To: design
From: engineering manager
Subject: one-pound combat robot kit with a powered lifter

Schools and robot clubs ask us for a fighting robot that their pupils can build, drive, break and mend. We will sell it from the catalogue as a kit: a small radio-controlled machine on wheels with a powered lifter at the front. Plan for 600 a year.

What it has to do:
- Weigh no more than 454 g ready to fight, battery included. That is the class limit.
- Fit the 200 x 200 x 65 mm bay of the clubs' storage case with the lifter down.
- Drive at 1 m/s or more on a smooth indoor arena floor, and turn on the spot.
- Get under an opponent: the lifter's edge must come within 1 mm of the floor.
- Lift a whole opponent of 454 g, and raise its near edge by at least 150 mm.
- Right itself from its back, without help.
- Take a 100 N ram on the nose, whether it meets the body or the lifter.
- Last a three-minute match on one charge.

It runs on 7.4 V from a two-cell lithium pack, which the buyers' balance chargers accept. It works with ordinary 2.4 GHz hobby radio gear, whose receivers have three-pin outputs at 2.54 mm pitch and send servo pulses.

A teacher must be able to cut all power without tools, and the robot must stand safely on a table while it is off. Worn or broken parts must come off with hand tools. Clubs will want to try other weapons on the same base later, so leave them a way to do it.

We are a small maker with general machine, sheet-metal and plastics shops, 3D printers and an assembly bench. Outside suppliers cover moulding, casting, finishing, circuit boards, and hobby and industrial components.

**Design reasoning**

**What 454 g allows**

The class limit decides the drive. A 16 mm metal-geared motor weighs 28 g with its shaft, and my piece list for a two-wheeled robot comes to about 445 g with wires. Four driven wheels would add 56 g in motors alone and break the limit. So two wheels drive and steer, and the nose slides on the floor.

At 430 rpm a 57.15 mm tyre runs at π × 0.05715 × 430/60 = 1.29 m/s unloaded. I estimate that the tyres slip at about 0.05 N m each, against 0.16 N m at stall, so the floor gives way before the motors do. The shaft runs in the gearbox's own bush, with the wheel's middle 12 mm outside it. That is light and simple, but a 100 N blow on one wheel gives 100 × 11.2 / 2.0 mm³ = 560 MPa where the shaft's flat begins, 1 mm outside the bush, and may bend it. That stays open: the motor's supplier must offer a hardened shaft that yields above this. I also set the tyres behind the step of a wider front bay, which shields about half their height from ahead.

**A lifter that starts at the floor and ends past upright**

The opponent weighs 4.45 N. At 150 mm from the pivot, just beyond the scoop's edge, it asks 0.67 N m. Righting the robot needs a stroke well past vertical, so I want more than 110° of arm travel.

Putting the arm straight on a servo is the obvious choice. It loses because a hobby servo gives only about 90° on ordinary pulses, and because every blow on the scoop would go into its spline. I use a four-bar linkage instead: a 30 mm horn, a 40 mm link, and a crossbar 25.4 mm from the arm pivot. The horn turns 91° while the arm goes from 2.5° to 115° to the lid. That takes slightly widened end points on the radio.

The price is torque. With the arm down, the link's line passes 12.1 mm from the arm pivot and 16.8 mm from the servo axis, so the servo must give 0.67 × 16.8/12.1, about 0.9 N m, or perhaps 1.1 with friction. The servo stalls at 2.45 N m and is rated at 0.82 N m steadily. It is overloaded in the early part of the lift, but far from stalling. At stall the link carries 2.45/0.0168 = 146 N, which sizes link, crossbar and pivots.

The servo's axis has to lie across the robot. Stood on end, its case is 40.4 mm tall, which would lift the lid by nearly 15 mm and put the arms' tops at about 67 mm, out of the case bay. On its side it fits under 27 mm walls, held by two L-shaped aluminium mounts. Brass eyelets in its ears take the screws' preload.

The pivot sits on the lid almost above the axle, 3.7 mm up, so that the pivot screws' heads clear the lid. A straight arm from there to the floor would cut through lid and nose, so the arms are cranked down by 41.5° at the front. Lowered, the scoop's edge is 0.3 mm above the floor. Raised, it reaches about 193 mm.

The robot must not tip over its own nose. When the scoop is level with its pivot, a load 150 mm out hangs 46 mm ahead of the wedge's edge, so my centre of mass must lie at least 454 × 46/445 = 47 mm behind that edge. Motors and battery sit at the axle or behind it, 107 mm or more from the edge, and I estimate the whole robot's centre at about 64 mm.

**Taking the ram**

A 100 N ram on the lowered scoop presses its edge down, and the floor answers with 100 × 47/138 = 34 N. At the crank each arm then sees (100 × 44 − 34 × 53)/2 = 1.3 N m. On a 6 x 6.35 mm section of 40 mm³ that would be 32 MPa, about half of what polycarbonate stands before it yields. A hit on one corner of the scoop loads almost only the near arm, and would double that to about yield. So the arms are 8 mm thick, which gives 64 × 6/8 = 48 MPa for about 5 g more. The scoop's wings stand just outside them. Aluminium arms of the same shape would add about 23 g and break the class limit.

The wedge is 3 mm polycarbonate. As a beam between screws 140 mm apart, it sees 100 × 140/4 = 3,500 N mm on 65 mm³, or 54 MPa, just under yield. At 2 mm it would see 121 MPa. By the same sum half the height would see 108 MPa, if a low lip left the upper half to bow alone. So a lip folded up from the floor backs the wedge to within about 3 mm of its top, for about 8 g more than a low one. The wedge's top edge can still bow, so I want a hit there tested. The folded chassis is aged to T6. Held only at its fold, half the lip's width sees 100 × 30 = 3,000 N mm on 15.4 mm³, or 195 MPa, where T4 yields at about 145 and T6 at about 275.

**One folded body**

At 600 a year, moulds and press tools are hard to justify. Plates with corner blocks would add many screws and loose joints. I fold the chassis from one laser-cut blank of 1.21 mm aluminium with twelve bends: floor, walls, lip and the tabs that carry the armour. It is 6061, folded in the T4 temper, which takes the 1.3 mm inside radius, then aged to T6 and anodised. The lip is folded last, because it leans back over the ends of the front walls' bends. The sheet would hold only one and a half 6-32 threads, so ten flush rivet nuts go into the tabs.

The lid is clear 1.5 mm polycarbonate. Metal would screen the receiver's aerial and hide the controllers' lamps. It is also the lifter's base, and at stall the linkage pulls up on it with some 47 N. It will flex, and how far is to be tested.

Lid, wedge and arms are routed. Scoop and link are laser-cut from 0.91 mm stainless sheet. Hubs and washers are turned, the crossbar is turned at its ends, and the pivot blocks are sawn from square bar. Tyres are slices of foam tube, stretched over the hubs and squeezed between flange and washer.

**Power and wires**

Pushing with the servo stalled takes 2 × 0.6 + 2.8 + 0.15 = 4.2 A. Three minutes of that is 0.21 Ah, so I buy a 300 mAh pack. It lies in a foam pocket behind the right motor and has a balance plug. Main leads are 20 AWG, branches 22 and signals 24. The servo's red wire runs through a fuse to the plus terminal block and its brown one to the minus block, so that its current bypasses the receiver. The brown wire is cut short and passes over the servo's rear mount, clear of the horn. One tie holds the controllers' leads to the floor and another holds the signal leads to the left motor, clear of horn and tyres.

A 3.5 mm switched jack in the floor is the power switch: pushing its plug in opens the circuit. The plug is angled and leaves about 3 mm beneath it, so the robot stands on its wheels while it is off. The drives have no separate fuse. Their controllers hold each motor to 1.65 A, and for a short I rely on the pack's protection board, which cuts out at 8 A. That is too late for 22 AWG leads, which bear 7 A: a partial short in the controllers' leads, or in the servo's red one ahead of its fuse, can overload them by a seventh. The jack's contact bears only 5 A steadily, and the terminal blocks 6 A. So before release those leads must become 20 AWG, which bears 10 A, and jack and blocks must be types that bear 8 A. Nothing else limits the servo's current, so its red wire has a 3 A fuse. Such a fuse can pass 4 A for many minutes, and the receiver's ground pins bear only 3 A, which is why the servo's return keeps off them.

**Building and mending**

Rivet nuts go in first, then motors, jack and wheels, then receiver, controllers and the servo on its mounts. The power plug goes in before the battery is joined. Arms, crossbar, link, scoop and pivot blocks are joined first. The lid is then screwed on from below, with the link through its slot, the link is screwed to the horn, and lid and wedge close the body. Threadlocker can attack polycarbonate, so the pivot screws get a dry patch at the tip.

A tyre needs one retaining ring removed, and the wedge four screws. The battery is the awkward one: lifting it out for balance charging means undoing six lid screws and the link's screw.

**Against the brief**

- Mass: to be weighed before release, about 445 g by the piece list and 449 g once the jack has moved and the leads named above are 20 AWG, with some 4 g for the longer and thicker wire; each kit's first build goes on the scales.
- Case bay: met, 177 mm over the shaft tips, about 170 mm long and 57 mm high.
- Speed: met, 1.29 m/s unloaded and a little less with the nose dragging: at 1 m/s the motors still push with 2 × 0.16 × (1 − 1/1.29)/0.0286 = 2.5 N, and the nose bears only some 1.8 N. Opposed wheels turn it on the spot.
- Scoop within 1 mm of the floor: met at 0.3 mm, with the rest position trimmed on the radio.
- Lift: met, about 1.1 N m against 2.45 N m at stall, and 193 mm high. The servo has no brake and must stay powered to hold the arm.
- Self-righting: to be tested. It depends on the full 115° and one quick stroke.
- Ram: met on stress for a central hit on the wedge or the lowered scoop, for one on the scoop's corner, at 48 MPa, and for one high on the wedge, where the lip sees 195 of 275 MPa. To be tested: the last two. Missed for one on the raised lifter, which goes into the servo's gears: 100 N at 145 mm above the pivot is 14.5 N m, and the linkage makes it 14.5 × 25.9/17.8 = 21 N m, against 2.45 N m at stall. A clutch that slips first has to be worked out between servo and horn, within the 5 g left, and then tested.
- Three-minute match: met, 0.21 of 0.30 Ah.
- 7.4 V pack and hobby radio: met, with a three-pole balance plug and three-pin servo plugs at 2.54 mm.
- Power off without tools: missed. The plug cuts all power by hand, but the tail of a live robot must be lifted to reach the jack, which puts fingers near driven tyres and lifter. So the jack must move to the front end of the front bay's right wall, clear of both. How its longer leads get there, past the servo, the controllers and their tied leads, has still to be worked out.
- Standing safely while off: met, on its wheels.
- Hand-tool repair: met for most parts, with hex keys, a screwdriver, ring pliers and cutters for the ties; missed for the jack, the battery socket, the controllers, the servo and its fuse, which also need a soldering iron. Their spares must come with the leads soldered on, jack and socket as one and servo and fuse as one, ready for plugs and terminal blocks.
- Other weapons: eight spare floor holes and a central seat are there, all free only once the servo is out and the receiver moved. The front four holes lie under the lip, with 18 mm above them; to be tested with the first weapon.

The model that follows still has the jack in the floor. Its move holds up the release, for the pupils' safety.

design.py (build123d, millimetres) builds the pieces and their assembly, and ends with product, the parts list, where each made piece names the folder of its shop programs. Its other words: bodies: what moves as one, the first standing still; joins: how the copies of a body hold; joints: a tree, each at 0 in the pose drawn; holds_by: the pair that keeps a setting, or hand, or load; loose: taken away before the rest moves; flexible: thin and springy; loops: pins that close a linkage; rolls: how it runs on the floor; cables: drawn only; order: each copy with the way it comes from, and how far; show: about six seconds of the product at work; set: formed after fitting; along: threaded on before the wire is fixed; in_place: wound, tied or threaded where it sits; yearly: how many are made in a year; spec: the ratings, loads, sizes and flows of such a product; turn: leaves its place by turning; drives: what moves each axis; tools: tool points with their payload. Part 1 of 2:

FILE: design.py
"""One-pound combat robot with a servo lifter: folded chassis, clear armour, two driven foam wheels."""

import math

from build123d import *

# Places are given on the chassis: x forward of the axle, y to the robot's left, z above the floor's underside.

# Inch threads (ASME B1.1): major diameter, pitch, tap drill, clearance hole
NO2 = dict(d=2.18, pitch=0.454, core=1.8, clear=2.4)  # 2-56
NO4 = dict(d=2.84, pitch=0.635, core=2.25, clear=3.1)  # 4-40
NO6 = dict(d=3.5, pitch=0.794, core=2.7, clear=3.8)  # 6-32
NO8 = dict(d=4.17, pitch=0.794, core=3.4, clear=4.4)  # 8-32
# Button heads (ASME B18.3): diameter, height, key
HEAD2, HEAD4, HEAD6 = (4.17, 1.17, 1.27), (5.41, 1.5, 1.59), (6.65, 1.85, 1.98)
INCH = 25.4

# Chassis
SHEET = 1.21
BEND_R = 1.3  # 6061 bends this tight in the T4 temper, and is aged to T6 once folded
BEND_OUT = BEND_R + SHEET
WALL_H = 27
REAR_X = -24.5
STEP_X = 30  # where the front bay widens, just ahead of the tyres
REAR_Y = 52.5  # half width of the rear bay
FRONT_Y = 76.2  # half width of the front bay
NOSE_X = 105.5  # where the slope meets the floor's underside
SLOPE = 48
RELIEF = 1.5
CORNER_GAP = 0.5
REAR_TAB_X = (-5, 16)
REAR_TAB_W = 16
REAR_WALL_END_H = 10  # the rear bay's side walls fall away ahead of their tabs
TAB_W = 12.7
TOP_TAB_END_X = 77
FRONT_BEND_END_X = 88  # the side's bend ends short of the slope tab, which would close on the punch
SLOPE_TAB = (6.6, 35)  # from and to, up the slope
LIP_H = 35  # up the slope, as far as the slope tabs; folded last
TAB_CORNER_R = 1.5
AXLE_Z = 13
MOTOR_HOLE = 6.35
ARMOUR_Y = 70
LID_SCREWS = [(10, 45), (38.5, ARMOUR_Y), (69.5, ARMOUR_Y)]
WEDGE_SCREWS = (13.2, 29)  # up the slope
SERVO_ROW_Y = (5.2, 19.8, 34.4)
GRID_X, GRID_Y, GRID_HOLE = (54.5, 86.5), (16, 48), 3.5  # spare holes for other weapons
SPINNER_X, SPINNER_HOLE, SPINNER_SCREW = 71.5, 6.35, 5.7  # spare seat for a weapon motor
SWITCH_X, SWITCH_SCREW_Y = -16, 9.5  # spare seat for a power switch, clear of the rear bend
JACK_X, JACK_HOLE = 10.5, 6.2

# Blind threaded inserts, 6-32, for a 7/32 in hole: pushed in from outside and pulled up by a mandrel, so nothing need reach behind the tabs
INSERT_HOLE, INSERT_HEAD = 5.56, 6.1  # the head lies flush in a countersink
INSERT_COLLAR, INSERT_COLLAR_H, INSERT_BODY, INSERT_L = 6.3, 1.4, 5.2, 5.2  # as set; 9.4 long before, with 9.8 free behind the lowest

# Armour
LID_T = 1.5
LID_FRONT_X = 77
LID_INNER_R = 1.25  # the router's radius
LID_TOP = WALL_H + LID_T
SLOT_X = (17.5, 45, 64)  # rear end, step, front end
SLOT_NARROW_Y = (-21.4, -16.1)  # its left edge clears the link by 0.7
SLOT_WIDE_Y = (-24, -14.4)
SLOT_RAMP = 4  # the left step slants, and leads the link into the narrow part
WEDGE_T = 3
WEDGE_Y = 77
WEDGE_SPAN = (-5.4, 38.1)  # from and to, up the slope
ARMOUR_CORNER_R = 0.5

# Gearmotor, 16 mm, 33.3:1
GEARBOX_D, GEARBOX_L = 16, 14
CAN_D, CAN_FLATS, CAN_L, CAN_CAP = 15.5, 12, 27, 2
BUSH_D, BUSH_L = 6.2, 1.5
MOTOR_SCREW_X, MOTOR_THREAD_L = 5.5, 3
SHAFT_D, SHAFT_FLAT, SHAFT_L, SHAFT_IN = 2.98, 1, 37, 8  # 3 mm D shaft; the flat's distance from the axis
MOTOR_TAB = (0.4, 2, 3.5)  # thickness, width, length
MOTOR_TAB_X = 5  # the marked tab is at +x of the motor
MOTOR_Y = REAR_Y - SHEET

# Wheel
TYRE_D, TYRE_W, TYRE_BORE = 57.15, 19.05, 10  # the foam is stretched over the hub
HUB_Y = 55
HUB_D, HUB_L, HUB_BORE = 11.1, 21.6, 3
FLANGE_D, FLANGE_T = 22.2, 1.6
HUB_EDGE, HUB_NOSE = 0.3, 0.8  # the nose leads tyre and ring on
SET_SCREW_AT, SET_SCREW_L = 5.5, INCH / 8  # it bears on the shaft's flat, under the tyre
SET_THREAD_DEPTH, SET_DRILL_DEPTH = 5.2, 6.5
FOAM_SQUEEZE = 1.1  # flange and washer each sink so far into the tyre
WASHER_T, WASHER_BORE, RECESS_D, RECESS_H = 2, 11.2, 15.5, 0.85
RING_T, RING_GROOVE_D, RING_GROOVE_W = 0.64, 10.46, 0.74  # 7/16 in external retaining ring, ASME B18.27
RING_SECTION, RING_LUG, RING_GAP, RING_HOLE = 1.4, 2.2, 2.4, 1
TYRE_AT = FLANGE_T - FOAM_SQUEEZE  # along the hub
WASHER_AT = TYRE_AT + TYRE_W - FOAM_SQUEEZE
RING_AT = WASHER_AT + WASHER_T - RECESS_H + RING_GROOVE_W - RING_T

# Servo, standard size, lying on its side
SERVO_X, SERVO_Z = 33, 12.8  # output axis
SERVO_EAR_Y = -4.5  # the ears' underside
SERVO_L, SERVO_W, SERVO_UP, SERVO_DOWN = 40.4, 20, 10, 24.5
SERVO_AXIS_IN = 10.1  # from the nearer end of the case
EARS_L, EAR_T, EAR_PITCH, EAR_PAIR, EAR_HOLE = 54.5, 2.5, 49, 10, 4.2
EYELET_D, EYELET_BORE, EYELET_FLANGE, EYELET_FLANGE_T = 4.1, 2.95, 6, 0.4  # they centre the screws in the ears and take their preload
COLLAR_D, COLLAR_H = 13, 1.6
SPLINE_D, SPLINE_ROOT, SPLINE_TEETH, SPLINE_H = 5.9, 5.4, 25, 3.3  # 25-tooth servo spline
SERVO_COVER_SCREW, SERVO_COVER_IN = 3.6, 3  # four heads in the bottom cover
SERVO_LEAD_IN = 4  # the lead's outlet, from the case's bottom
SERVO_MID_X = SERVO_X - SERVO_AXIS_IN + SERVO_L / 2
MOUNT_X = (SERVO_MID_X - EAR_PITCH / 2, SERVO_MID_X + EAR_PITCH / 2)
MOUNT_T, MOUNT_POST, MOUNT_FOOT_H, MOUNT_L = 6.35, 3.2, 4.8, 27.5
MOUNT_H = SERVO_Z + SERVO_W / 2 - SHEET
MOUNT_INNER_R = 0.3
MOUNT_FOOT_HOLES = [SERVO_ROW_Y[0] + k * (SERVO_ROW_Y[1] - SERVO_ROW_Y[0]) / 3 - SERVO_EAR_Y for k in range(4)]
MOUNT_POST_HOLES = [SERVO_Z - SHEET + k * EAR_PAIR / 2 for k in (-1, 1)]

# Linkage
HORN_R, HORN_T, HORN_HUB_D, HORN_TIP_D, HORN_HUB_H = 30, 2.5, 11, 7, 4.2
HORN_HOLES, HORN_HOLE = (13.5, 16.5, 19.5, 22.5, 25.5), 1.5
HORN_INSERT_D, HORN_INSERT_L, HORN_INSERT_HEAD, HORN_INSERT_HEAD_T = 4.2, 3.4, 5.5, 0.5  # headed brass insert, 4-40, its head toward the link
LINK_L, LINK_T, LINK_BIG_D, LINK_SMALL_D = 40, 0.91, 10.4, 6.2
JOURNAL_L = 1.2  # at each end the link runs on a journal this long, with 0.3 of end float
LINK_BUSH_D, LINK_BUSH_BORE, JOURNAL_EDGE = 4, 2.9, 0.15  # the screw clamps the bush on the horn's insert, metal on metal
BAR_D, BAR_L, BAR_THREAD_L, BAR_DRILL_L, BAR_EDGE = 6.35, 36, 10, 12, 0.3
BAR_JOURNAL_D = 5.4  # at the right end: its shoulder and the arm keep the link over the slot
BLOCK_L, BLOCK_W, BLOCK_PITCH = 15, 6.35, 9.5
PIVOT_UP = 3.7  # above the lid, which the pivot screws' heads clear by 0.4
PIVOT_X, PIVOT_Z = 0.5, LID_TOP + PIVOT_UP
JOINT_PLAY = 0.2
ARM_T, ARM_DEPTH = 8, 6.35
ARM_NOSE_DEPTH = 9.5
ARM_BACK = 4.9  # the arm's upper edge above its pivot
ARM_KNEE, ARM_CRANK, ARM_NOSE = 91.5, 41.5, 44  # length to the crank, its angle, length beyond it
ARM_HEEL_R, ARM_HEEL_FLAT, ARM_HEEL_RUN = 3.5, 6, 12
ARM_BOSS_R, ARM_INNER_R, ARM_KNEE_R = 4.4, 2, 12
ARM_HOLE = 3.6  # close on the 6-32 screws of pivot and crossbar
BAR_AT = (25.4, 1)  # on the arm
SCOOP_T, SCOOP_BEND_R = 0.91, 1
SCOOP_L, SCOOP_FLAT_Y, SCOOP_EDGE_Y = 65.5, 26.9, 24  # length; half widths between the wings and at the front edge
WING_ANGLE, WING_W, WING_L = 45, 9.5, 54.5
WING_ROOT_L, WING_CORNER_R = 62.5, 1
SCOOP_SCREWS = (10, 35.4)  # from the crank
ARM_UP, ARM_LOW, ARM_HIGH = 64.5, 2.5, 115  # to the lid: as drawn, the scoop skimming the floor, the radio's end point, which rights the robot from its back
ARM_Y = BAR_L / 2 + ARM_T / 2
BLOCK_Y = BAR_L / 2 + ARM_T + JOINT_PLAY + BLOCK_W / 2
LINK_Y = -BAR_L / 2 + JOINT_PLAY / 2  # its right face
HORN_Y = LINK_Y - JOINT_PLAY - HORN_T  # its right face
HORN_INSERT_PROUD = JOINT_PLAY / 2  # the link rubs on brass, not on the horn

# Power jack, 3.5 mm mono with a break contact
JACK_BODY, JACK_NECK_D, JACK_NECK_L, JACK_BORE = (8.5, 9, 10), 6, 4.5, 3.6
JACK_NUT_D, JACK_NUT_T = 8, 1.8
JACK_TAG, JACK_TAGS = (1.2, 0.3, 3), dict(tip=(-2.5, 3), switch=(2.5, 3), sleeve=(0, -3))

# Power plug, 3.5 mm, angled, so that the robot stands on its wheels while it is off, with 3 mm under the plug
JACK_PIN_D, JACK_PIN_L, JACK_TIP = 3.5, 14, (3, 2.5, 3)  # the tip: across, across its neck, length
GRIP_D, GRIP_H, HANDLE_D, HANDLE_L = 8, 7.5, 6.5, 22

# Battery, tucked behind the right motor in a foam pocket from which it lifts out
BATTERY, BATTERY_EDGE_R = (12, 44, 17), 1.5
GUARD = (10, 4, 14)
BATTERY_LEAD_Z, BALANCE_LEAD_Z = 13, 9.5
PAD_T, PAD_SQUEEZE = 2, 0.3  # on each flank, between rear wall and motor
BATTERY_AT = (REAR_X + SHEET + PAD_T - PAD_SQUEEZE + BATTERY[0] / 2, -25.5, SHEET + PAD_T)
BALANCE, BALANCE_PITCH, BALANCE_AT = (9.8, 7.5, 4.1), 2.5, (-15.5, 29)  # JST XH, 3 poles
# XT30 connector; its socket is taped high on the rear wall, where fingers reach the plug
XT30_W, XT30_T, XT30_WALL, XT30_PITCH, XT30_CUP = 10.2, 5.2, 0.55, 5, (2.6, 2.5)
SOCKET_L, SOCKET_DEPTH, PLUG_L = 10.5, 5.5, 4.5
SOCKET_AT = (21, 20)  # y, z of its middle
TAPE_SQUARE = (10, 10, 1)  # under each controller, the plus block and the socket

# Terminal blocks, four ports each
TERMINAL, TERMINAL_PITCH, TERMINAL_PORT, TERMINAL_DEPTH = (10, 10, 5.8), 2.2, 1.6, 4
TERMINAL_RIB, TERMINAL_RIB_Y = (1.1, 1.4, 0.5), 3.4  # two rows, by which such blocks interlock
MINUS_BLOCK_AT, PLUS_BLOCK_AT = (20, -30, 22.8), (-16.5, 9, SHEET + TAPE_SQUARE[2] + TERMINAL[2] / 2)
RECEPTACLE, BARREL_D, BARREL_L = (1.4, 3.2, 3), 2, 3  # push-on terminal
PINCH = 0.04  # by which plugs and terminals grip
FUSE_D, FUSE_L, FUSE_AT = 3.5, 18, (49, 53, 20)  # the servo's fuse, in its sleeve

# Cable ties
TIE_W, TIE_T, TIE_HEAD = 1.8, 0.8, 3
TIE_Y, TIE_BUNDLE_D, TIE_BUNDLE_UP = 16, 3.4, 30  # round the left motor and the six signal leads, which lie so many degrees above its front
FLOOR_TIE_X, FLOOR_TIE_Y = MOUNT_X[0], [-y for y in SERVO_ROW_Y[1:]]  # through two spare holes, over all fourteen leads of the controllers
FLOOR_TIE_ROW = 7  # leads side by side, in two layers

# Motor controllers
BOARD_L, BOARD_W, BOARD_T, BOARD_CORNER_R = 22, 13, 1, 1
PAD_X = 9.4
POWER_PADS, MOTOR_PADS, SIGNAL_PADS = (-1.8, 1.8), (-4.8, -2.3), (0.6, 2.8, 5)  # plus, minus; A, B; pulse, 5 V, ground
POWER_DRILL, SIGNAL_DRILL = 1, 0.8
SLEEVE_T, SLEEVE_ROOM = 0.25, 2  # room for the parts on each side of the board
SLEEVE_NECK = 3  # past each end it is shrunk down on the leads, and keeps their bending off the solder
CONTROLLER_AT = [(47, -36, -10), (48, -56, -25)]  # x, y, heading

# Receiver; its short aerial lies under the clear lid and is left out
RECEIVER, RECEIVER_AT = (45, 23, 11), (49.5, 38.5)
TAPE = (36, 19, 1)
PIN_PITCH, PIN_W, PIN_H, PIN_ROWS = 2.54, 0.64, 6, 7  # 0.1 in servo header
PIN_WELL_DEPTH, PINS_X = 7, 16
SERVO_PLUG = (7.8, 2.5, 14)

# Wire, UL 1061: 20 AWG (10 A), 22 AWG (7 A), 24 AWG (3.5 A)
MAIN_WIRE, POWER_WIRE, SIGNAL_WIRE = 1.5, 1.3, 1.1


def sin(angle):
    return math.sin(math.radians(angle))


def cos(angle):
    return math.cos(math.radians(angle))


def tan(angle):
    return math.tan(math.radians(angle))


def on_slope(up, inside=0):
    """x and z of a place so far up the nose's slope, and so far behind its face."""
    return NOSE_X - up * cos(SLOPE) - inside * sin(SLOPE), up * sin(SLOPE) - inside * cos(SLOPE)


def linkage(lift):
    """The horn's angle, the horn pin and the crossbar, with the arm at that angle."""
    bar = Vector(PIVOT_X, PIVOT_Z) + Vector(*BAR_AT).rotate(Axis.Z, lift)
    span = bar - Vector(SERVO_X, SERVO_Z)
    horn = math.degrees(math.atan2(span.Y, span.X) - math.acos((span.length**2 + HORN_R**2 - LINK_L**2) / (2 * span.length * HORN_R)))
    return horn, (SERVO_X + HORN_R * cos(horn), SERVO_Z + HORN_R * sin(horn)), (bar.X, bar.Y)


HORN_UP, PIN, BAR = linkage(ARM_UP)
LINK_UP = math.degrees(math.atan2(PIN[1] - BAR[1], PIN[0] - BAR[0]))

# The robot stands on its tyres and on the wedge's lower edge, nose down.
EDGE_X, EDGE_Z = on_slope(WEDGE_SPAN[0])
PITCH = math.degrees(math.asin(TYRE_D / 2 / math.hypot(EDGE_X, AXLE_Z - EDGE_Z)) - math.atan2(AXLE_Z - EDGE_Z, EDGE_X))
BODY = Pos(0, 0, TYRE_D / 2) * Rot(0, PITCH, 0) * Pos(0, 0, -AXLE_Z)

# Folded sheet. A face is drawn on its outer side. A flange hangs on a line of its parent and lies to the left of it;
# its outline is measured along that line and away from the bend's end.
LIP_X = NOSE_X - BEND_OUT / tan(SLOPE / 2)
LIP_Y = FRONT_Y - TAB_W - 0.5
REAR_BEND_X, REAR_BEND_Y, FRONT_BEND_Y = REAR_X + BEND_OUT, REAR_Y - BEND_OUT, FRONT_Y - BEND_OUT
SIDE_FROM, SIDE_TO = REAR_BEND_X + RELIEF, STEP_X - RELIEF
REAR_HALF = REAR_BEND_Y - RELIEF
FLOOR_HALF = [
    (REAR_BEND_X, REAR_HALF), (SIDE_FROM, REAR_HALF), (SIDE_FROM, REAR_BEND_Y), (SIDE_TO, REAR_BEND_Y),
    (SIDE_TO, REAR_BEND_Y - RELIEF), (STEP_X, REAR_BEND_Y - RELIEF), (STEP_X, FRONT_BEND_Y), (FRONT_BEND_END_X, FRONT_BEND_Y),
    (FRONT_BEND_END_X, FRONT_BEND_Y - RELIEF), (LIP_X - RELIEF, FRONT_BEND_Y - RELIEF), (LIP_X - RELIEF, LIP_Y), (LIP_X, LIP_Y),
]
FLOOR = FLOOR_HALF + [(x, -y) for x, y in reversed(FLOOR_HALF)]
FLOOR_HOLES = [
    *[(x, s * y, NO4["clear"]) for x in MOUNT_X for y in SERVO_ROW_Y for s in (-1, 1)],
    *[(x, s * y, GRID_HOLE) for x in GRID_X for y in GRID_Y for s in (-1, 1)],
    *[(SPINNER_X + SPINNER_SCREW, s * SPINNER_SCREW, NO4["clear"]) for s in (-1, 1)],
    *[(SWITCH_X, s * SWITCH_SCREW_Y, NO4["clear"]) for s in (-1, 1)],
    (SPINNER_X, 0, SPINNER_HOLE), (SWITCH_X, 0, JACK_HOLE), (JACK_X, 0, JACK_HOLE),
]


def on_wall(start, *places):
    """Places (x, z) on a side wall, measured from the start of its bend."""
    return [(x - start, z - BEND_OUT) for x, z in places]


def tab(length, width):
    return [(0, 0), (length, 0), (length, width), (0, width)]


REAR_WALL_OVER = REAR_Y - SHEET - CORNER_GAP - REAR_HALF
TAB_Z = WALL_H - BEND_OUT
SLOPE_TAB_TOP, SLOPE_TAB_FOOT = on_slope(SLOPE_TAB[1], BEND_OUT), on_slope(SLOPE_TAB[0], BEND_OUT)
# name: parent, bend line, angle, outline, holes
END_FLANGES = {
    "rear wall": ("floor", [(REAR_BEND_X, -REAR_HALF), (REAR_BEND_X, REAR_HALF)], 90,
                  [(x - REAR_WALL_OVER, y) for x, y in tab(2 * (REAR_HALF + REAR_WALL_OVER), WALL_H - BEND_OUT)], []),
    "lip": ("floor", [(LIP_X, LIP_Y), (LIP_X, -LIP_Y)], 180 - SLOPE, tab(2 * LIP_Y, LIP_H - (NOSE_X - LIP_X)), []),
}
SIDE_FLANGES = {
    "motor wall": ("floor", [(SIDE_FROM, REAR_BEND_Y), (SIDE_TO, REAR_BEND_Y)], 90,
                   on_wall(SIDE_FROM, (REAR_X, BEND_OUT), (SIDE_TO, BEND_OUT), (SIDE_TO, REAR_WALL_END_H), (REAR_TAB_X[1] + RELIEF, TAB_Z - RELIEF),
                           (REAR_TAB_X[1], TAB_Z - RELIEF), (REAR_TAB_X[1], TAB_Z), (REAR_TAB_X[0], TAB_Z), (REAR_TAB_X[0], TAB_Z - RELIEF),
                           (REAR_TAB_X[0] - RELIEF, TAB_Z - RELIEF), (REAR_TAB_X[0] - RELIEF, WALL_H), (REAR_X, WALL_H)),
                   [(x - SIDE_FROM, AXLE_Z - BEND_OUT, d) for x, d in ((0, MOTOR_HOLE), (-MOTOR_SCREW_X, NO2["clear"]), (MOTOR_SCREW_X, NO2["clear"]))]),
    "rear tab": ("motor wall", on_wall(SIDE_FROM, (REAR_TAB_X[0], TAB_Z), (REAR_TAB_X[1], TAB_Z)), 90, tab(REAR_TAB_X[1] - REAR_TAB_X[0], REAR_TAB_W - BEND_OUT), []),
    "front wall": ("floor", [(STEP_X, FRONT_BEND_Y), (FRONT_BEND_END_X, FRONT_BEND_Y)], 90,
                   on_wall(STEP_X, (STEP_X, BEND_OUT), (FRONT_BEND_END_X + RELIEF, BEND_OUT), (FRONT_BEND_END_X + RELIEF, SHEET / 2),
                           (SLOPE_TAB_FOOT[0], SHEET / 2), SLOPE_TAB_FOOT, SLOPE_TAB_TOP, on_slope(SLOPE_TAB[1], BEND_OUT + RELIEF),
                           (TOP_TAB_END_X, TAB_Z - RELIEF), (TOP_TAB_END_X, TAB_Z), (STEP_X, TAB_Z)), []),
    "top tab": ("front wall", on_wall(STEP_X, (STEP_X, TAB_Z), (TOP_TAB_END_X, TAB_Z)), 90, tab(TOP_TAB_END_X - STEP_X, TAB_W - BEND_OUT), []),
    "slope tab": ("front wall", on_wall(STEP_X, SLOPE_TAB_TOP, SLOPE_TAB_FOOT), 90, tab(SLOPE_TAB[1] - SLOPE_TAB[0], TAB_W - BEND_OUT), []),
}
ROUNDED_TABS = ("rear tab", "top tab", "slope tab", "lip")


def seat(x, y, z, out):
    """A place with its z axis along out."""
    return Location(Plane((x, y, z), x_dir=(0, 1, 0) if out[0] else (1, 0, 0), z_dir=out))


UP, DOWN, LEFT, RIGHT, FORWARD, REARWARD = (0, 0, 1), (0, 0, -1), (0, 1, 0), (0, -1, 0), (1, 0, 0), (-1, 0, 0)
NOSE_OUT = (sin(SLOPE), 0, cos(SLOPE))
SIDES = (-1, 1)  # right, left
LID_SEATS = [seat(x, s * y, WALL_H, UP) for s in SIDES for x, y in LID_SCREWS]
WEDGE_SEATS = [seat(on_slope(up)[0], s * ARMOUR_Y, on_slope(up)[1], NOSE_OUT) for s in SIDES for up in WEDGE_SCREWS]


def bend(face, line, angle, radius, thickness):
    """The curved strip along a line of a face, and the plane of the flange beyond it."""
    start, end = (face.from_local_coords(p) for p in line)
    root = Plane(start, x_dir=end - start, z_dir=face.z_dir)
    axis = Axis(start + face.z_dir * (radius + thickness), root.x_dir)
    with BuildPart() as strip:
        with BuildSketch(Plane(start, x_dir=root.x_dir, z_dir=-root.y_dir)):
            Rectangle((end - start).length, thickness, align=Align.MIN)
        revolve(axis=axis, revolution_arc=angle)
    normal = face.z_dir.rotate(Axis((0, 0, 0), root.x_dir), angle)
    return strip.part, Plane(axis.position - normal * (radius + thickness), x_dir=root.x_dir, z_dir=normal)


def blank(outline, holes=(), far_corner_r=0):
    with BuildSketch() as face:
        with BuildLine():
            Polyline(*outline, close=True)
        make_face()
        if far_corner_r:
            fillet(face.vertices().group_by(Axis.Y)[-1], far_corner_r)
        for x, y, d in holes:
            with Locations((x, y)):
                Circle(d / 2, mode=Mode.SUBTRACT)
    return face.sketch


def folded(flanges):
    """The bends and flanges of a list, standing on the floor."""
    faces = {"floor": Plane.XY}
    with BuildPart() as walls:
        for name, (parent, line, angle, outline, holes) in flanges.items():
            strip, faces[name] = bend(faces[parent], line, angle, BEND_R, SHEET)
            add(strip)
            extrude(faces[name] * blank(outline, holes, TAB_CORNER_R * (name in ROUNDED_TABS)), SHEET, dir=faces[name].z_dir)
    return walls.part


def make_chassis():
    ends, side = folded(END_FLANGES), folded(SIDE_FLANGES)
    with BuildPart() as chassis:
        extrude(blank(FLOOR, FLOOR_HOLES), SHEET, dir=UP)
        add(ends)
        add(side)
        mirror(side, Plane.XZ)
        with Locations(*LID_SEATS, *WEDGE_SEATS):
            CounterSinkHole(INSERT_HOLE / 2, INSERT_HEAD / 2, SHEET + 0.1, 90)
    return chassis.part


LID_HOLES = [(x, s * y) for s in SIDES for x, y in LID_SCREWS]
BLOCK_HOLES = [(PIVOT_X + k * BLOCK_PITCH / 2, s * BLOCK_Y) for s in SIDES for k in (-1, 1)]


def make_lid():
    half = [(REAR_X, REAR_Y), (STEP_X, REAR_Y), (STEP_X, FRONT_Y), (LID_FRONT_X, FRONT_Y)]
    (rear, step, front), (right, left), (wide_right, wide_left) = SLOT_X, SLOT_NARROW_Y, SLOT_WIDE_Y
    with BuildPart() as lid:
        with BuildSketch() as outline:
            Polygon(*[(x, -y) for x, y in half], *reversed(half), align=None)
            inner = [v for v in outline.vertices() if abs(v.X - STEP_X) + abs(abs(v.Y) - REAR_Y) < 0.01]
            outer = [v for v in outline.vertices() if v not in inner]
            fillet(inner, LID_INNER_R)
            fillet(outer, ARMOUR_CORNER_R)
        extrude(amount=LID_T)
        # The slot: narrow for horn and link, wide where their screw passes
        with BuildSketch() as slot:
            Polygon((rear, right), (step, right), (step, wide_right), (front, wide_right), (front, wide_left), (step, wide_left),
                    (step - SLOT_RAMP, left), (rear, left), align=None)
            fillet([v for v in slot.vertices() if (v.X, v.Y) != (step, right)], LID_INNER_R)
        extrude(amount=LID_T, mode=Mode.SUBTRACT)
        with Locations(*LID_HOLES, *BLOCK_HOLES):
            Hole(NO6["clear"] / 2)
    return lid.part


WEDGE_HOLES = [(s * ARMOUR_Y, up - WEDGE_SPAN[0]) for s in SIDES for up in WEDGE_SCREWS]


def make_wedge():
    with BuildPart() as wedge:
        with BuildSketch():
            RectangleRounded(2 * WEDGE_Y, WEDGE_SPAN[1] - WEDGE_SPAN[0], ARMOUR_CORNER_R, align=(Align.CENTER, Align.MIN))
        extrude(amount=WEDGE_T)
        with Locations(*WEDGE_HOLES):
            Hole(NO6["clear"] / 2)
    return wedge.part


def on_nose(along, below=0):
    """A place on the arm beyond its crank."""
    return (ARM_KNEE + along * cos(ARM_CRANK) - below * sin(ARM_CRANK), ARM_BACK - along * sin(ARM_CRANK) - below * cos(ARM_CRANK))


NOSE_NORMAL = (sin(ARM_CRANK), cos(ARM_CRANK), 0)


def make_arm():
    belly = ARM_BACK - ARM_DEPTH
    heel_end = Vector(0, -ARM_HEEL_R).rotate(Axis.Z, -ARM_HIGH)  # nearest the lid at the top of the lift
    back_end = (heel_end.X + (ARM_BACK - heel_end.Y) * tan(ARM_HIGH - 90), ARM_BACK)
    inner_knee = (ARM_KNEE - (ARM_NOSE_DEPTH - ARM_DEPTH * cos(ARM_CRANK)) / sin(ARM_CRANK), belly)
    with BuildPart() as arm:
        with BuildSketch() as outline:
            with BuildLine():
                # The heel is round, so that it clears the lid through the whole lift
                heel = RadiusArc(heel_end, (0, -ARM_HEEL_R), -ARM_HEEL_R)
                Polyline(heel @ 1, (ARM_HEEL_FLAT, -ARM_HEEL_R), (ARM_HEEL_RUN, belly), inner_knee,
                         on_nose(ARM_NOSE - ARM_NOSE_DEPTH / 3, ARM_NOSE_DEPTH), on_nose(ARM_NOSE), on_nose(0), back_end, heel @ 0)  # bevelled tip
            make_face()
            with Locations(BAR_AT):
                Circle(ARM_BOSS_R)
            with Locations((BAR_AT[0], ARM_BACK)):
                Rectangle(2 * ARM_BOSS_R, ARM_BOSS_R, align=(Align.CENTER, Align.MIN), mode=Mode.SUBTRACT)
            fillet([v for v in outline.vertices() if abs(v.Y - belly) < 0.01 and v.X < ARM_KNEE / 2], ARM_INNER_R)
            fillet(outline.vertices().sort_by_distance(inner_knee)[0], ARM_KNEE_R)
            fillet(outline.vertices().sort_by_distance(back_end)[0], ARM_HEEL_R + 1)
        extrude(amount=ARM_T)
        with Locations((0, 0), BAR_AT):
            Hole(ARM_HOLE / 2)
        # Tapped through the edge for the scoop
        with Locations(*[Plane((*on_nose(along), ARM_T / 2), z_dir=NOSE_NORMAL) for along in SCOOP_SCREWS]):
            Hole(NO6["d"] / 2, ARM_NOSE_DEPTH + 0.5)
    return arm.part


SCOOP_FLAT = [(0, -SCOOP_FLAT_Y), (WING_ROOT_L, -SCOOP_FLAT_Y), (SCOOP_L, -SCOOP_EDGE_Y), (SCOOP_L, SCOOP_EDGE_Y), (WING_ROOT_L, SCOOP_FLAT_Y), (0, SCOOP_FLAT_Y)]
SCOOP_HOLES = [(x, s * ARM_Y, NO6["clear"]) for x in SCOOP_SCREWS for s in SIDES]
WING_LINE = [(0, SCOOP_FLAT_Y), (WING_ROOT_L, SCOOP_FLAT_Y)]
WING = [(0, 0), (WING_ROOT_L, 0), (WING_L, WING_W), (0, WING_W)]


def make_scoop():
    """Drawn face down: the wings bend toward the arms."""
    strip, wing = bend(Plane.XY, WING_LINE, WING_ANGLE, SCOOP_BEND_R, SCOOP_T)
    with BuildPart() as scoop:
        add(strip)
        extrude(wing * blank(WING, far_corner_r=WING_CORNER_R), SCOOP_T, dir=wing.z_dir)
        mirror(about=Plane.XZ)
        extrude(blank(SCOOP_FLAT, SCOOP_HOLES), SCOOP_T, dir=UP)
    return scoop.part


def tapered(length, big, small):
    """Two round ends joined by their tangents."""
    lean = math.degrees(math.asin((big - small) / 2 / length))
    a, b = Vector(sin(lean), cos(lean)) * big / 2, Vector(length, 0) + Vector(sin(lean), cos(lean)) * small / 2
    with BuildSketch() as shape:
        with BuildLine():
            Line(a, b)
            ThreePointArc(b, (length + small / 2, 0), (b.X, -b.Y))
            Line((b.X, -b.Y), (a.X, -a.Y))
            ThreePointArc((a.X, -a.Y), (-big / 2, 0), a)
        make_face()
    return shape.sketch


def make_link():
    with BuildPart() as link:
        extrude(tapered(LINK_L, LINK_BIG_D, LINK_SMALL_D), LINK_T, dir=UP)
        Hole((BAR_JOURNAL_D + JOINT_PLAY) / 2)
        with Locations((LINK_L, 0)):
            Hole((LINK_BUSH_D + JOINT_PLAY) / 2)
    return link.part


def make_link_bush():
    with BuildPart() as bush:
        with BuildSketch():
            Circle(LINK_BUSH_D / 2)
            Circle(LINK_BUSH_BORE / 2, mode=Mode.SUBTRACT)
        extrude(amount=JOURNAL_L)
        chamfer(bush.edges().group_by(Axis.Z)[0].sort_by(SortBy.RADIUS)[-1], JOURNAL_EDGE)  # leads into the link
    return bush.part


def tapped_hole(thread, thread_l, drill_l):
    """A blind tapped hole with its drill point, from z = 0 down."""
    major, core = thread["d"] / 2, thread["core"] / 2
    with BuildPart() as hole:
        with BuildSketch(Plane.XZ):
            Polygon((0, 0), (0, -drill_l - core / tan(59)), (core, -drill_l), (core, -thread_l), (major, -thread_l), (major, 0), align=None)
        revolve(axis=Axis.Z)
    return hole.part


def make_crossbar():
    hole = tapped_hole(NO6, BAR_THREAD_L, BAR_DRILL_L)
    with BuildPart() as bar:
        Cylinder(BAR_JOURNAL_D / 2, BAR_L)
        with Locations((0, 0, -JOURNAL_L / 2)):
            Cylinder(BAR_D / 2, BAR_L - JOURNAL_L)
        ends = bar.edges().filter_by(GeomType.CIRCLE).sort_by(Axis.Z)
        chamfer(ends[0], BAR_EDGE)
        chamfer(ends[-1], JOURNAL_EDGE)
        with Locations(seat(0, 0, BAR_L / 2, UP), seat(0, 0, -BAR_L / 2, DOWN)):
            add(hole, mode=Mode.SUBTRACT)
    return bar.part


PIVOT_IN_BLOCK = PIVOT_UP - BLOCK_W / 2  # above its middle


def make_pivot_block():
    with BuildPart() as block:
        Box(BLOCK_L, BLOCK_W, BLOCK_W)
        with GridLocations(BLOCK_PITCH, 0, 2, 1):
            Hole(NO6["d"] / 2)
        with Locations(seat(0, 0, PIVOT_IN_BLOCK, RIGHT)):
            Hole(NO6["d"] / 2)
    return block.part


def make_servo_mount():
    with BuildPart() as mount:
        with BuildSketch() as outline:
            Rectangle(MOUNT_L, MOUNT_FOOT_H, align=Align.MIN)
            Rectangle(MOUNT_POST, MOUNT_H, align=Align.MIN)
            fillet(outline.vertices().sort_by_distance((MOUNT_POST, MOUNT_FOOT_H))[0], MOUNT_INNER_R)
        extrude(amount=MOUNT_T)
        with Locations(*[seat(x, MOUNT_FOOT_H, MOUNT_T / 2, LEFT) for x in MOUNT_FOOT_HOLES]):
            Hole(NO4["d"] / 2, MOUNT_FOOT_H)
        with Locations(*[seat(0, y, MOUNT_T / 2, (-1, 0, 0)) for y in MOUNT_POST_HOLES]):
            Hole(NO4["d"] / 2, MOUNT_POST + MOUNT_INNER_R)
    return mount.part


GROOVE_AT = RING_AT + RING_T - RING_GROOVE_W


def make_hub():
    cross_hole = tapped_hole(NO8, SET_THREAD_DEPTH, SET_DRILL_DEPTH)
    with BuildPart() as hub:
        Cylinder(FLANGE_D / 2, FLANGE_T, align=(Align.CENTER, Align.CENTER, Align.MIN))
        Cylinder(HUB_D / 2, HUB_L, align=(Align.CENTER, Align.CENTER, Align.MIN))
        Hole(HUB_BORE / 2)
        ends = hub.edges().filter_by(GeomType.CIRCLE).group_by(Axis.Z)
        chamfer(ends[0], HUB_EDGE)
        chamfer(ends[-1].sort_by(SortBy.RADIUS)[-1], HUB_NOSE)
        with BuildSketch(Plane.XY.offset(GROOVE_AT)):
            Circle(HUB_D / 2)
            Circle(RING_GROOVE_D / 2, mode=Mode.SUBTRACT)
        extrude(amount=RING_GROOVE_W, mode=Mode.SUBTRACT)
        with Locations(seat(0, HUB_D / 2, SET_SCREW_AT, LEFT)):
            add(cross_hole, mode=Mode.SUBTRACT)
    return hub.part


def make_hub_washer():
    with BuildPart() as washer:
        Cylinder(FLANGE_D / 2, WASHER_T, align=(Align.CENTER, Align.CENTER, Align.MIN))
        chamfer(washer.edges().filter_by(GeomType.CIRCLE).sort_by(Axis.Z)[-1], HUB_EDGE)
        with Locations((0, 0, WASHER_T)):
            CounterBoreHole(WASHER_BORE / 2, RECESS_D / 2, RECESS_H)
    return washer.part


def make_tyre():
    with BuildPart() as tyre:
        with BuildSketch():
            Circle(TYRE_D / 2)
            Circle(TYRE_BORE / 2, mode=Mode.SUBTRACT)
        extrude(amount=TYRE_W)
    return tyre.part


BOARD_HOLES = [*[(PAD_X, y, POWER_DRILL) for y in POWER_PADS], *[(-PAD_X, y, POWER_DRILL) for y in MOTOR_PADS], *[(-PAD_X, y, SIGNAL_DRILL) for y in SIGNAL_PADS]]


def make_controller_board():
    with BuildPart() as board:
        with BuildSketch():
            RectangleRounded(BOARD_L, BOARD_W, BOARD_CORNER_R)
        extrude(amount=BOARD_T)
        for x, y, d in BOARD_HOLES:
            with Locations((x, y)):
                Hole(d / 2)
    return board.part


# Bought parts

ON_BASE, UNDER = (Align.CENTER, Align.CENTER, Align.MIN), (Align.CENTER, Align.CENTER, Align.MAX)


def button_screw(thread, head, length):
    across, high, key = head
    shank, rim, crown = thread["d"] / 2, 0.15 * high, 0.7 * key
    with BuildPart() as screw:
        with BuildSketch(Plane.XZ):
            with BuildLine():
                Polyline((crown, high), (0, high), (0, -length), (shank - 0.3, -length), (shank, 0.3 - length), (shank, 0), (across / 2, 0), (across / 2, rim))
                RadiusArc((across / 2, rim), (crown, high), -0.6 * across)
            make_face()
        revolve(axis=Axis.Z)
        with BuildSketch(Plane.XY.offset(high)):
            RegularPolygon(key / 2, 6, major_radius=False)
        extrude(amount=-0.7 * high, mode=Mode.SUBTRACT)
    return screw.part


def make_armour_screw():
    return button_screw(NO6, HEAD6, INCH / 4)


def make_block_screw():
    return button_screw(NO6, HEAD6, INCH * 3 / 8)


def make_arm_screw():
    return button_screw(NO6, HEAD6, INCH / 2)


def make_servo_screw():
    return button_screw(NO4, HEAD4, INCH / 4)


def make_motor_screw():
    return button_screw(NO2, HEAD2, INCH / 8)


def make_horn_screw():
    """ISO 7045 M3 x 5."""
    with BuildPart() as screw:
        Cylinder(2.8, 2.4, align=ON_BASE)
        fillet(screw.edges().sort_by(Axis.Z)[-1], 1.2)
        Cylinder(1.5, 5, align=UNDER)
        with Locations((0, 0, 2.4)):
            Box(3, 0.7, 1.5, align=UNDER, mode=Mode.SUBTRACT)
            Box(0.7, 3, 1.5, align=UNDER, mode=Mode.SUBTRACT)
    return screw.part


def make_set_screw():
    with BuildPart() as screw:
        Cylinder(NO8["d"] / 2, SET_SCREW_L, align=UNDER)
        chamfer(screw.edges().sort_by(Axis.Z)[0], 0.8)
        with BuildSketch():
            RegularPolygon(HEAD6[2] / 2, 6, major_radius=False)
        extrude(amount=-SET_SCREW_L / 2, mode=Mode.SUBTRACT)
    return screw.part


def make_insert():
    """As set: its sleeve has swelled to a collar behind the sheet."""
    bore, shank, head, collar, body = (d / 2 for d in (NO6["d"], INSERT_HOLE, INSERT_HEAD, INSERT_COLLAR, INSERT_BODY))
    with BuildPart() as insert:
        with BuildSketch(Plane.XZ):
            Polygon((bore, 0), (bore, -INSERT_L), (body, -INSERT_L), (body, -SHEET - INSERT_COLLAR_H), (collar, -SHEET - INSERT_COLLAR_H / 2),
                    (collar, -SHEET), (shank, -SHEET), (shank, shank - head), (head, 0), align=None)
        revolve(axis=Axis.Z)
        chamfer(insert.edges().group_by(Axis.Z)[0].sort_by(SortBy.LENGTH)[-1], 0.3)
    return insert.part


def make_horn_insert():
    with BuildPart() as insert:
        Cylinder(HORN_INSERT_HEAD / 2, HORN_INSERT_HEAD_T, align=UNDER)
        Cylinder(HORN_INSERT_D / 2, HORN_INSERT_L, align=UNDER)
        chamfer(insert.edges().sort_by(Axis.Z)[0], 0.3)
        Hole(NO4["d"] / 2)
    return insert.part


def make_servo_eyelet():
    with BuildPart() as eyelet:
        Cylinder(EYELET_FLANGE / 2, EYELET_FLANGE_T, align=ON_BASE)
        Cylinder(EYELET_D / 2, EAR_T, align=UNDER)
        chamfer(eyelet.edges().sort_by(Axis.Z)[0], 0.2)
        Hole(EYELET_BORE / 2)
    return eyelet.part


def make_retaining_ring():
    inner, lug = RING_GROOVE_D / 2, RING_GAP / 2 + RING_LUG / 2
    with BuildPart() as ring:
        with BuildSketch():
            with Locations((0, 0.2 * RING_SECTION)):
                Circle(inner + 0.8 * RING_SECTION)
            Rectangle(RING_GAP + 2 * RING_LUG, inner + RING_LUG, align=(Align.CENTER, Align.MAX))
            Circle(inner + RING_LUG, mode=Mode.INTERSECT)
            Circle(inner, mode=Mode.SUBTRACT)
            Rectangle(RING_GAP, 2 * inner, align=(Align.CENTER, Align.MAX), mode=Mode.SUBTRACT)
            with Locations(*[(s * lug, -math.sqrt((inner + RING_LUG / 2) ** 2 - lug**2)) for s in SIDES]):
                Circle(RING_HOLE / 2, mode=Mode.SUBTRACT)
        extrude(amount=RING_T)
    return ring.part


def make_gearmotor():
    back = -GEARBOX_L - CAN_L
    with BuildPart() as motor:
        with BuildSketch(Plane.XY.offset(-GEARBOX_L)):
            Circle(CAN_D / 2)
            Rectangle(CAN_D, CAN_FLATS, mode=Mode.INTERSECT)
        extrude(amount=-CAN_L)
        Cylinder(GEARBOX_D / 2, GEARBOX_L, align=UNDER)
        chamfer(motor.faces().sort_by(Axis.Z)[-1].edges() + motor.faces().sort_by(Axis.Z)[0].edges(), 0.3)
        with BuildSketch(Plane.XY.offset(back + CAN_CAP)):  # seam of the brush cap
            Circle(CAN_D / 2)
            with BuildSketch(mode=Mode.SUBTRACT):
                Circle(CAN_D / 2 - 0.2)
                Rectangle(CAN_D, CAN_FLATS - 0.4, mode=Mode.INTERSECT)
        extrude(amount=0.25, mode=Mode.SUBTRACT)
        Cylinder(BUSH_D / 2, BUSH_L, align=ON_BASE)
        chamfer(motor.edges().sort_by(Axis.Z)[-1], 0.3)
        with Locations((0, 0, back)):
            Cylinder(2.5, 1.5, align=UNDER)  # rear bearing
            with GridLocations(2 * MOTOR_TAB_X, 0, 2, 1):
                Box(*MOTOR_TAB, align=UNDER)
        with Locations((0, 0, BUSH_L)):
            Hole(SHAFT_D / 2 + 0.02, BUSH_L + SHAFT_IN + 0.05)
        with GridLocations(2 * MOTOR_SCREW_X, 0, 2, 1):
            Hole(NO2["d"] / 2, MOTOR_THREAD_L)
    return motor.part


def make_gearmotor_shaft():
    with BuildPart() as shaft:
        with Locations((0, 0, -SHAFT_IN)):
            Cylinder(SHAFT_D / 2, SHAFT_IN + SHAFT_L, align=ON_BASE)
        chamfer(shaft.edges().sort_by(Axis.Z)[-1], 0.3)
        with Locations((0, SHAFT_FLAT, BUSH_L + 1)):
            Box(SHAFT_D, SHAFT_D, SHAFT_L, align=(Align.CENTER, Align.MIN, Align.MIN), mode=Mode.SUBTRACT)
    return shaft.part


def spline():
    with BuildSketch() as teeth:
        Polygon(*[Vector((SPLINE_ROOT if k % 2 else SPLINE_D) / 2, 0).rotate(Axis.Z, 180 * k / SPLINE_TEETH) for k in range(2 * SPLINE_TEETH)], align=None)
    return teeth.sketch


def make_servo():
    mid = SERVO_MID_X - SERVO_X
    with BuildPart() as case:
        with BuildSketch(Plane.XY.offset(-SERVO_DOWN)):
            with Locations((mid, 0)):
                RectangleRounded(SERVO_L, SERVO_W, 1.2)
        extrude(amount=SERVO_DOWN + SERVO_UP)
        chamfer(case.edges().group_by(Axis.Z)[0] + case.edges().group_by(Axis.Z)[-1], 0.6)
        for z in (-2, 7 - SERVO_DOWN):  # seams between gear cover, body and bottom cover
            with BuildSketch(Plane.XY.offset(z)):
                with Locations((mid, 0)):
                    Rectangle(SERVO_L, SERVO_W)
                    RectangleRounded(SERVO_L - 0.4, SERVO_W - 0.4, 1, mode=Mode.SUBTRACT)
            extrude(amount=0.25, mode=Mode.SUBTRACT)
        with BuildSketch():
            with Locations((mid, 0)):
                RectangleRounded(EARS_L, SERVO_W - 1.5, 1.5)
                with GridLocations(EAR_PITCH, EAR_PAIR, 2, 2):
                    Circle(EAR_HOLE / 2, mode=Mode.SUBTRACT)
        extrude(amount=EAR_T)
        with BuildSketch(Plane.XY.offset(SERVO_UP)):
            Circle(COLLAR_D / 2)
            with Locations((COLLAR_D / 2, 0)):
                SlotOverall(COLLAR_D, 9)  # cover of the middle gear
        extrude(amount=COLLAR_H)
        with Locations((0, 0, SERVO_UP + COLLAR_H)):
            Hole(SPLINE_D / 2 + 0.03, SERVO_UP + 0.05)
        with Locations((-SERVO_AXIS_IN, 0, SERVO_LEAD_IN - SERVO_DOWN)):
            Box(2, 5.5, 3)  # grommet of the lead
        with Locations((mid, 0, -SERVO_DOWN)):
            with GridLocations(SERVO_L - 2 * SERVO_COVER_IN, SERVO_W - 2 * SERVO_COVER_IN, 2, 2):
                Cylinder(SERVO_COVER_SCREW / 2, 0.5, align=ON_BASE, mode=Mode.SUBTRACT)
                Box(2.2, 0.5, 1.3, align=ON_BASE, mode=Mode.SUBTRACT)
                Box(0.5, 2.2, 1.3, align=ON_BASE, mode=Mode.SUBTRACT)
    return case.part


def make_servo_output():
    top = SERVO_UP + COLLAR_H
    with BuildPart() as output:
        with Locations((0, 0, COLLAR_H)):
            Cylinder(SPLINE_D / 2, SERVO_UP + 0.2, align=ON_BASE)
        extrude(Pos(0, 0, top) * spline(), SPLINE_H, dir=UP)
        with Locations((0, 0, top + SPLINE_H)):
            Hole(1.5, 6)
    return output.part


HORN_FLOOR = SERVO_EAR_Y - SERVO_UP - COLLAR_H - SPLINE_H - HORN_Y  # between the spline's end and the screw's head


def make_horn():
    """Its outer face lies on z = 0."""
    with BuildPart() as horn:
        extrude(tapered(HORN_R, HORN_HUB_D, HORN_TIP_D), HORN_T, dir=DOWN)
        Cylinder(HORN_HUB_D / 2 - 1, HORN_HUB_H, align=UNDER)
        extrude(Pos(0, 0, -HORN_FLOOR) * spline(), HORN_HUB_H, dir=DOWN, mode=Mode.SUBTRACT)
        Hole(1.6)
        with Locations(*[(x, 0) for x in HORN_HOLES]):
            Hole(HORN_HOLE / 2)
        with Locations(seat(HORN_R, 0, -HORN_T, DOWN)):
            CounterBoreHole((HORN_INSERT_D - PINCH) / 2, HORN_INSERT_HEAD / 2, HORN_INSERT_HEAD_T - HORN_INSERT_PROUD)
    return horn.part


def make_power_jack():
    with BuildPart() as jack:
        Box(*JACK_BODY, align=ON_BASE)
        chamfer(jack.edges().filter_by(Axis.Z), 0.5)
        Cylinder(JACK_NECK_D / 2, JACK_NECK_L, align=UNDER)
        chamfer(jack.edges().sort_by(Axis.Z)[0], 0.3)
        with Locations((0, 0, -JACK_NECK_L)):
            Cylinder(JACK_BORE / 2, JACK_NECK_L, align=ON_BASE, mode=Mode.SUBTRACT)  # for a 3.5 mm plug
            Cylinder((JACK_PIN_D - PINCH) / 2, JACK_PIN_L + 0.1, align=ON_BASE, mode=Mode.SUBTRACT)
        with Locations(*[(x, y, JACK_BODY[2]) for x, y in JACK_TAGS.values()]):
            Box(*JACK_TAG, align=ON_BASE)
    return jack.part


def make_jack_nut():
    with BuildPart() as nut:
        with BuildSketch():
            RegularPolygon(JACK_NUT_D / 2, 6, major_radius=False)
            Circle(JACK_NECK_D / 2, mode=Mode.SUBTRACT)
        extrude(amount=-JACK_NUT_T)
    return nut.part


def make_power_plug():
    """Its shoulder lies on z = 0."""
    pin, tip, neck, tip_z = JACK_PIN_D / 2, JACK_TIP[0] / 2, JACK_TIP[1] / 2, JACK_PIN_L - JACK_TIP[2]
    with BuildPart() as plug:
        Cylinder(GRIP_D / 2, GRIP_H, align=UNDER)
        fillet(plug.edges().sort_by(Axis.Z)[0], 0.4)
        with Locations(seat(0, 0, -GRIP_H / 2, REARWARD)):
            Cylinder(HANDLE_D / 2, HANDLE_L, align=ON_BASE)
        fillet(plug.edges().sort_by(Axis.X)[0], 1.5)
        with BuildSketch(Plane.XZ):
            Polygon((0, 0), (pin, 0), (pin, tip_z - 1.5), (neck, tip_z), (tip, JACK_PIN_L - 1.2), (tip / 2, JACK_PIN_L), (0, JACK_PIN_L), align=None)
        revolve(axis=Axis.Z)
    return plug.part


def make_battery():
    with BuildPart() as pack:
        Box(*BATTERY, align=ON_BASE)
        fillet(pack.edges(), BATTERY_EDGE_R)
        with BuildSketch(Plane.XZ.offset(-BATTERY[1] / 2)):
            with Locations((0, BATTERY[2] / 2)):
                RectangleRounded(GUARD[0], GUARD[2], BATTERY_EDGE_R)
        extrude(amount=-GUARD[1])
    return pack.part


def make_battery_pad():
    """A pocket as high as the pack, stuck to floor and rear wall; its inside is dry."""
    wide, long, high = BATTERY[0] - 2 * PAD_SQUEEZE, BATTERY[1] + GUARD[1], BATTERY[2]
    with BuildPart() as pad:
        with BuildSketch(Plane.XZ):
            with Locations((0, high)):
                RectangleRounded(wide + 2 * PAD_T, 2 * (high + PAD_T), BATTERY_EDGE_R + PAD_T)
                RectangleRounded(wide, 2 * high, BATTERY_EDGE_R, mode=Mode.SUBTRACT)
                Rectangle(2 * wide, 2 * (high + PAD_T), align=(Align.CENTER, Align.MIN), mode=Mode.SUBTRACT)
        extrude(amount=long / 2, both=True)
    return pad.part


def make_balance_plug():
    wide, long, high = BALANCE
    with BuildPart() as plug:
        Box(*BALANCE, align=ON_BASE)
        with Locations((0, 0, high)):
            with GridLocations(2 * BALANCE_PITCH + 1, 0, 2, 1):
                Box(0.8, long, 0.7, align=ON_BASE)  # keys
        with Locations((0, long / 2, high / 2)):
            with GridLocations(BALANCE_PITCH, 0, 3, 1):
                Box(1, long, 1, mode=Mode.SUBTRACT)
    return plug.part


TIE_BUNDLE = Vector((CAN_D + TIE_BUNDLE_D) / 2, 0).rotate(Axis.Z, TIE_BUNDLE_UP)


def make_cable_tie():
    """Drawn tight round the motor's can, whose axis is z, and the leads beside it."""
    reach = TIE_BUNDLE.length
    with BuildPart() as tie:
        with BuildSketch():
            with BuildSketch(mode=Mode.PRIVATE) as room:
                add(tapered(reach, CAN_D, TIE_BUNDLE_D), rotation=TIE_BUNDLE_UP)
                with Locations((0, -CAN_FLATS / 2)):
                    Rectangle(2 * CAN_D, CAN_D, align=(Align.CENTER, Align.MAX), mode=Mode.SUBTRACT)
                with Locations((0, TIE_BUNDLE.Y + TIE_BUNDLE_D / 2)):
                    Rectangle(2 * CAN_D, CAN_D, align=(Align.CENTER, Align.MIN), mode=Mode.SUBTRACT)
            add(room.sketch)
            offset(amount=TIE_T)
            with Locations((0, CAN_FLATS / 2)):
                Rectangle(TIE_HEAD, TIE_HEAD, align=(Align.CENTER, Align.MIN))
            add(room.sketch, mode=Mode.SUBTRACT)
        extrude(amount=TIE_W / 2, both=True)
    return tie.part

def make_floor_tie():
    """Drawn tight through two holes in the floor, whose underside is y = 0."""
    half = (FLOOR_TIE_Y[0] - FLOOR_TIE_Y[1]) / 2 - math.sqrt(NO4["clear"] ** 2 - TIE_W**2) / 2
    crown, top = FLOOR_TIE_ROW * POWER_WIRE / 2, SHEET + 2 * POWER_WIRE
    with BuildPart() as tie:
        with BuildSketch():
            room = Polygon((half, 0), (half, SHEET), (crown, top), (-crown, top), (-half, SHEET), (-half, 0), align=None)
            offset(amount=TIE_T)
            with Locations((-crown, top)):
                Rectangle(TIE_HEAD, TIE_HEAD, align=Align.MIN)
            add(room, mode=Mode.SUBTRACT)
        extrude(amount=TIE_W / 2, both=True)
    return tie.part


def xt30(inset=0):
    """The connector's section, keyed by two cut corners."""
    with BuildSketch() as section:
        Rectangle(XT30_W - 2 * inset, XT30_T - 2 * inset)
        chamfer(section.vertices().group_by(Axis.X)[-1], 1.4 - inset / 2)
    return section.sketch


def make_battery_socket():
    """Its mouth lies on z = 0."""
    with BuildPart() as socket:
        extrude(xt30(), SOCKET_L, dir=DOWN)
        extrude(xt30(XT30_WALL + PINCH / 2), SOCKET_DEPTH, dir=DOWN, mode=Mode.SUBTRACT)
        with Locations((0, 0, -SOCKET_L)):
            with GridLocations(XT30_PITCH, 0, 2, 1):
                Cylinder(XT30_CUP[0] / 2, XT30_CUP[1], align=UNDER)
    return socket.part


def make_battery_plug():
    """Its shoulder lies on z = 0."""
    with BuildPart() as plug:
        extrude(xt30(), PLUG_L, dir=UP)
        extrude(xt30(XT30_WALL), SOCKET_DEPTH, dir=DOWN)
        chamfer(plug.edges().group_by(Axis.Z)[0], 0.3)
        with Locations((0, 0, PLUG_L)):
            with GridLocations(XT30_PITCH, 0, 2, 1):
                Cylinder(XT30_CUP[0] / 2, XT30_CUP[1], align=ON_BASE)
    return plug.part


TERMINAL_PORTS = [(k - 1.5) * TERMINAL_PITCH for k in range(4)]


def make_terminal_block():
    with BuildPart() as block:
        Box(*TERMINAL)
        chamfer(block.edges(), 0.4)
        with Locations(*[seat(x, TERMINAL[1] / 2, 0, LEFT) for x in TERMINAL_PORTS]):
            Hole(TERMINAL_PORT / 2, TERMINAL_DEPTH)
        with Locations((0, -TERMINAL[1] / 2, 0)):
            with GridLocations(2.8, 0, 3, 1):
                Box(2.2, 3, 3.6, mode=Mode.SUBTRACT)  # test windows
        with Locations((0, 0, TERMINAL[2] / 2)):
            with GridLocations(TERMINAL_PITCH, 2 * TERMINAL_RIB_Y, 4, 2):
                Box(*TERMINAL_RIB, align=ON_BASE)
    return block.part


def make_motor_terminal():
    with BuildPart() as terminal:
        Box(*RECEPTACLE)
        Box(MOTOR_TAB[0] - PINCH, *MOTOR_TAB[1:], mode=Mode.SUBTRACT)
        with Locations(seat(0, RECEPTACLE[1] / 2, 0, LEFT)):
            Cylinder(BARREL_D / 2, BARREL_L, align=ON_BASE)
    return terminal.part


def make_fuse():
    """Its sleeve, with the wires drawn up to the middle."""
    with BuildPart() as sleeve:
        Cylinder(FUSE_D / 2, FUSE_L)
        chamfer(sleeve.edges().filter_by(GeomType.CIRCLE), 0.6)
        Hole(POWER_WIRE / 2)
    return sleeve.part


def sleeve_section(x, low, high, side_low, side_high, wall):
    """An octagon across the board at x, so much outside the room for board and leads."""
    edge, crown = BOARD_W / 2 + wall, BOARD_W / 2 - 1 + wall / 2
    half = [(crown, low - wall), (edge, side_low - wall / 2), (edge, side_high + wall / 2), (crown, high + wall)]
    return Plane.YZ.offset(x) * blank(half + [(-y, z) for y, z in reversed(half)])


def make_controller_sleeve():
    """Shrunk tight on the board's long edges, and on the leads at both ends."""
    body = (-SLEEVE_ROOM, BOARD_T + SLEEVE_ROOM, 0, BOARD_T)
    neck = (BOARD_T, BOARD_T + POWER_WIRE, BOARD_T + 0.4 * POWER_WIRE, BOARD_T + 0.6 * POWER_WIRE)
    stations = [(-BOARD_L / 2 - SLEEVE_NECK, neck), (-BOARD_L / 2, body), (BOARD_L / 2, body), (BOARD_L / 2 + SLEEVE_NECK, neck)]
    outside, inside = ([sleeve_section(x, *shape, wall) for x, shape in stations] for wall in (SLEEVE_T, 0))
    with BuildPart() as sleeve:
        loft(outside, ruled=True)
        loft(inside, ruled=True, mode=Mode.SUBTRACT)
    return sleeve.part


CHANNEL_Y = [(k - (PIN_ROWS - 1) / 2) * PIN_PITCH for k in range(PIN_ROWS)]
WELL_Z = RECEIVER[2] - PIN_WELL_DEPTH


def make_receiver():
    with BuildPart() as receiver:
        Box(*RECEIVER, align=ON_BASE)
        fillet(receiver.edges().filter_by(Axis.Z), 1.5)
        chamfer(receiver.edges().group_by(Axis.Z)[-1], 0.6)
        with Locations((PINS_X, 0, WELL_Z)):
            Box(SERVO_PLUG[0] + 0.6, PIN_ROWS * PIN_PITCH + 0.6, PIN_WELL_DEPTH, align=ON_BASE, mode=Mode.SUBTRACT)
            with GridLocations(PIN_PITCH, PIN_PITCH, 3, PIN_ROWS):
                Box(PIN_W, PIN_W, PIN_H, align=ON_BASE)
    return receiver.part


def make_receiver_plug():
    with BuildPart() as plug:
        Box(*SERVO_PLUG, align=ON_BASE)
        chamfer(plug.edges().filter_by(Axis.Z).group_by(Axis.Y)[-1], 0.5)  # its keying
        with GridLocations(PIN_PITCH, 0, 3, 1):
            Box(PIN_W - PINCH, PIN_W - PINCH, PIN_H + 1, align=ON_BASE, mode=Mode.SUBTRACT)
    return plug.part


def make_foam_tape():
    with BuildPart() as tape:
        Box(*TAPE, align=ON_BASE)
    return tape.part


def make_tape_square():
    with BuildPart() as tape:
        Box(*TAPE_SQUARE, align=ON_BASE)
    return tape.part


# Places on the chassis


def at(x, y, z, on=Location()):
    return list((BODY * on * Pos(x, y, z)).position)


def way(x, y, z, on=Location()):
    return list(Vector(at(x, y, z, on)) - Vector(at(0, 0, 0, on)))


def side_on(x, y, z, angle=0):
    """A place whose z axis points to the robot's right, turned up by angle."""
    return Pos(x, y, z) * Rot(90, 0, 0) * Rot(0, 0, angle)


MOTORS = [Location(Plane((0, s * MOTOR_Y, AXLE_Z), x_dir=(-s, 0, 0), z_dir=(0, s, 0))) for s in SIDES]
HUBS = [motor * Pos(0, 0, HUB_Y - MOTOR_Y) for motor in MOTORS]
MOTOR_TERMINALS = [motor * Pos(k * MOTOR_TAB_X, 0, -GEARBOX_L - CAN_L - MOTOR_TAB[2] + RECEPTACLE[2] / 2) for motor in MOTORS for k in (-1, 1)]
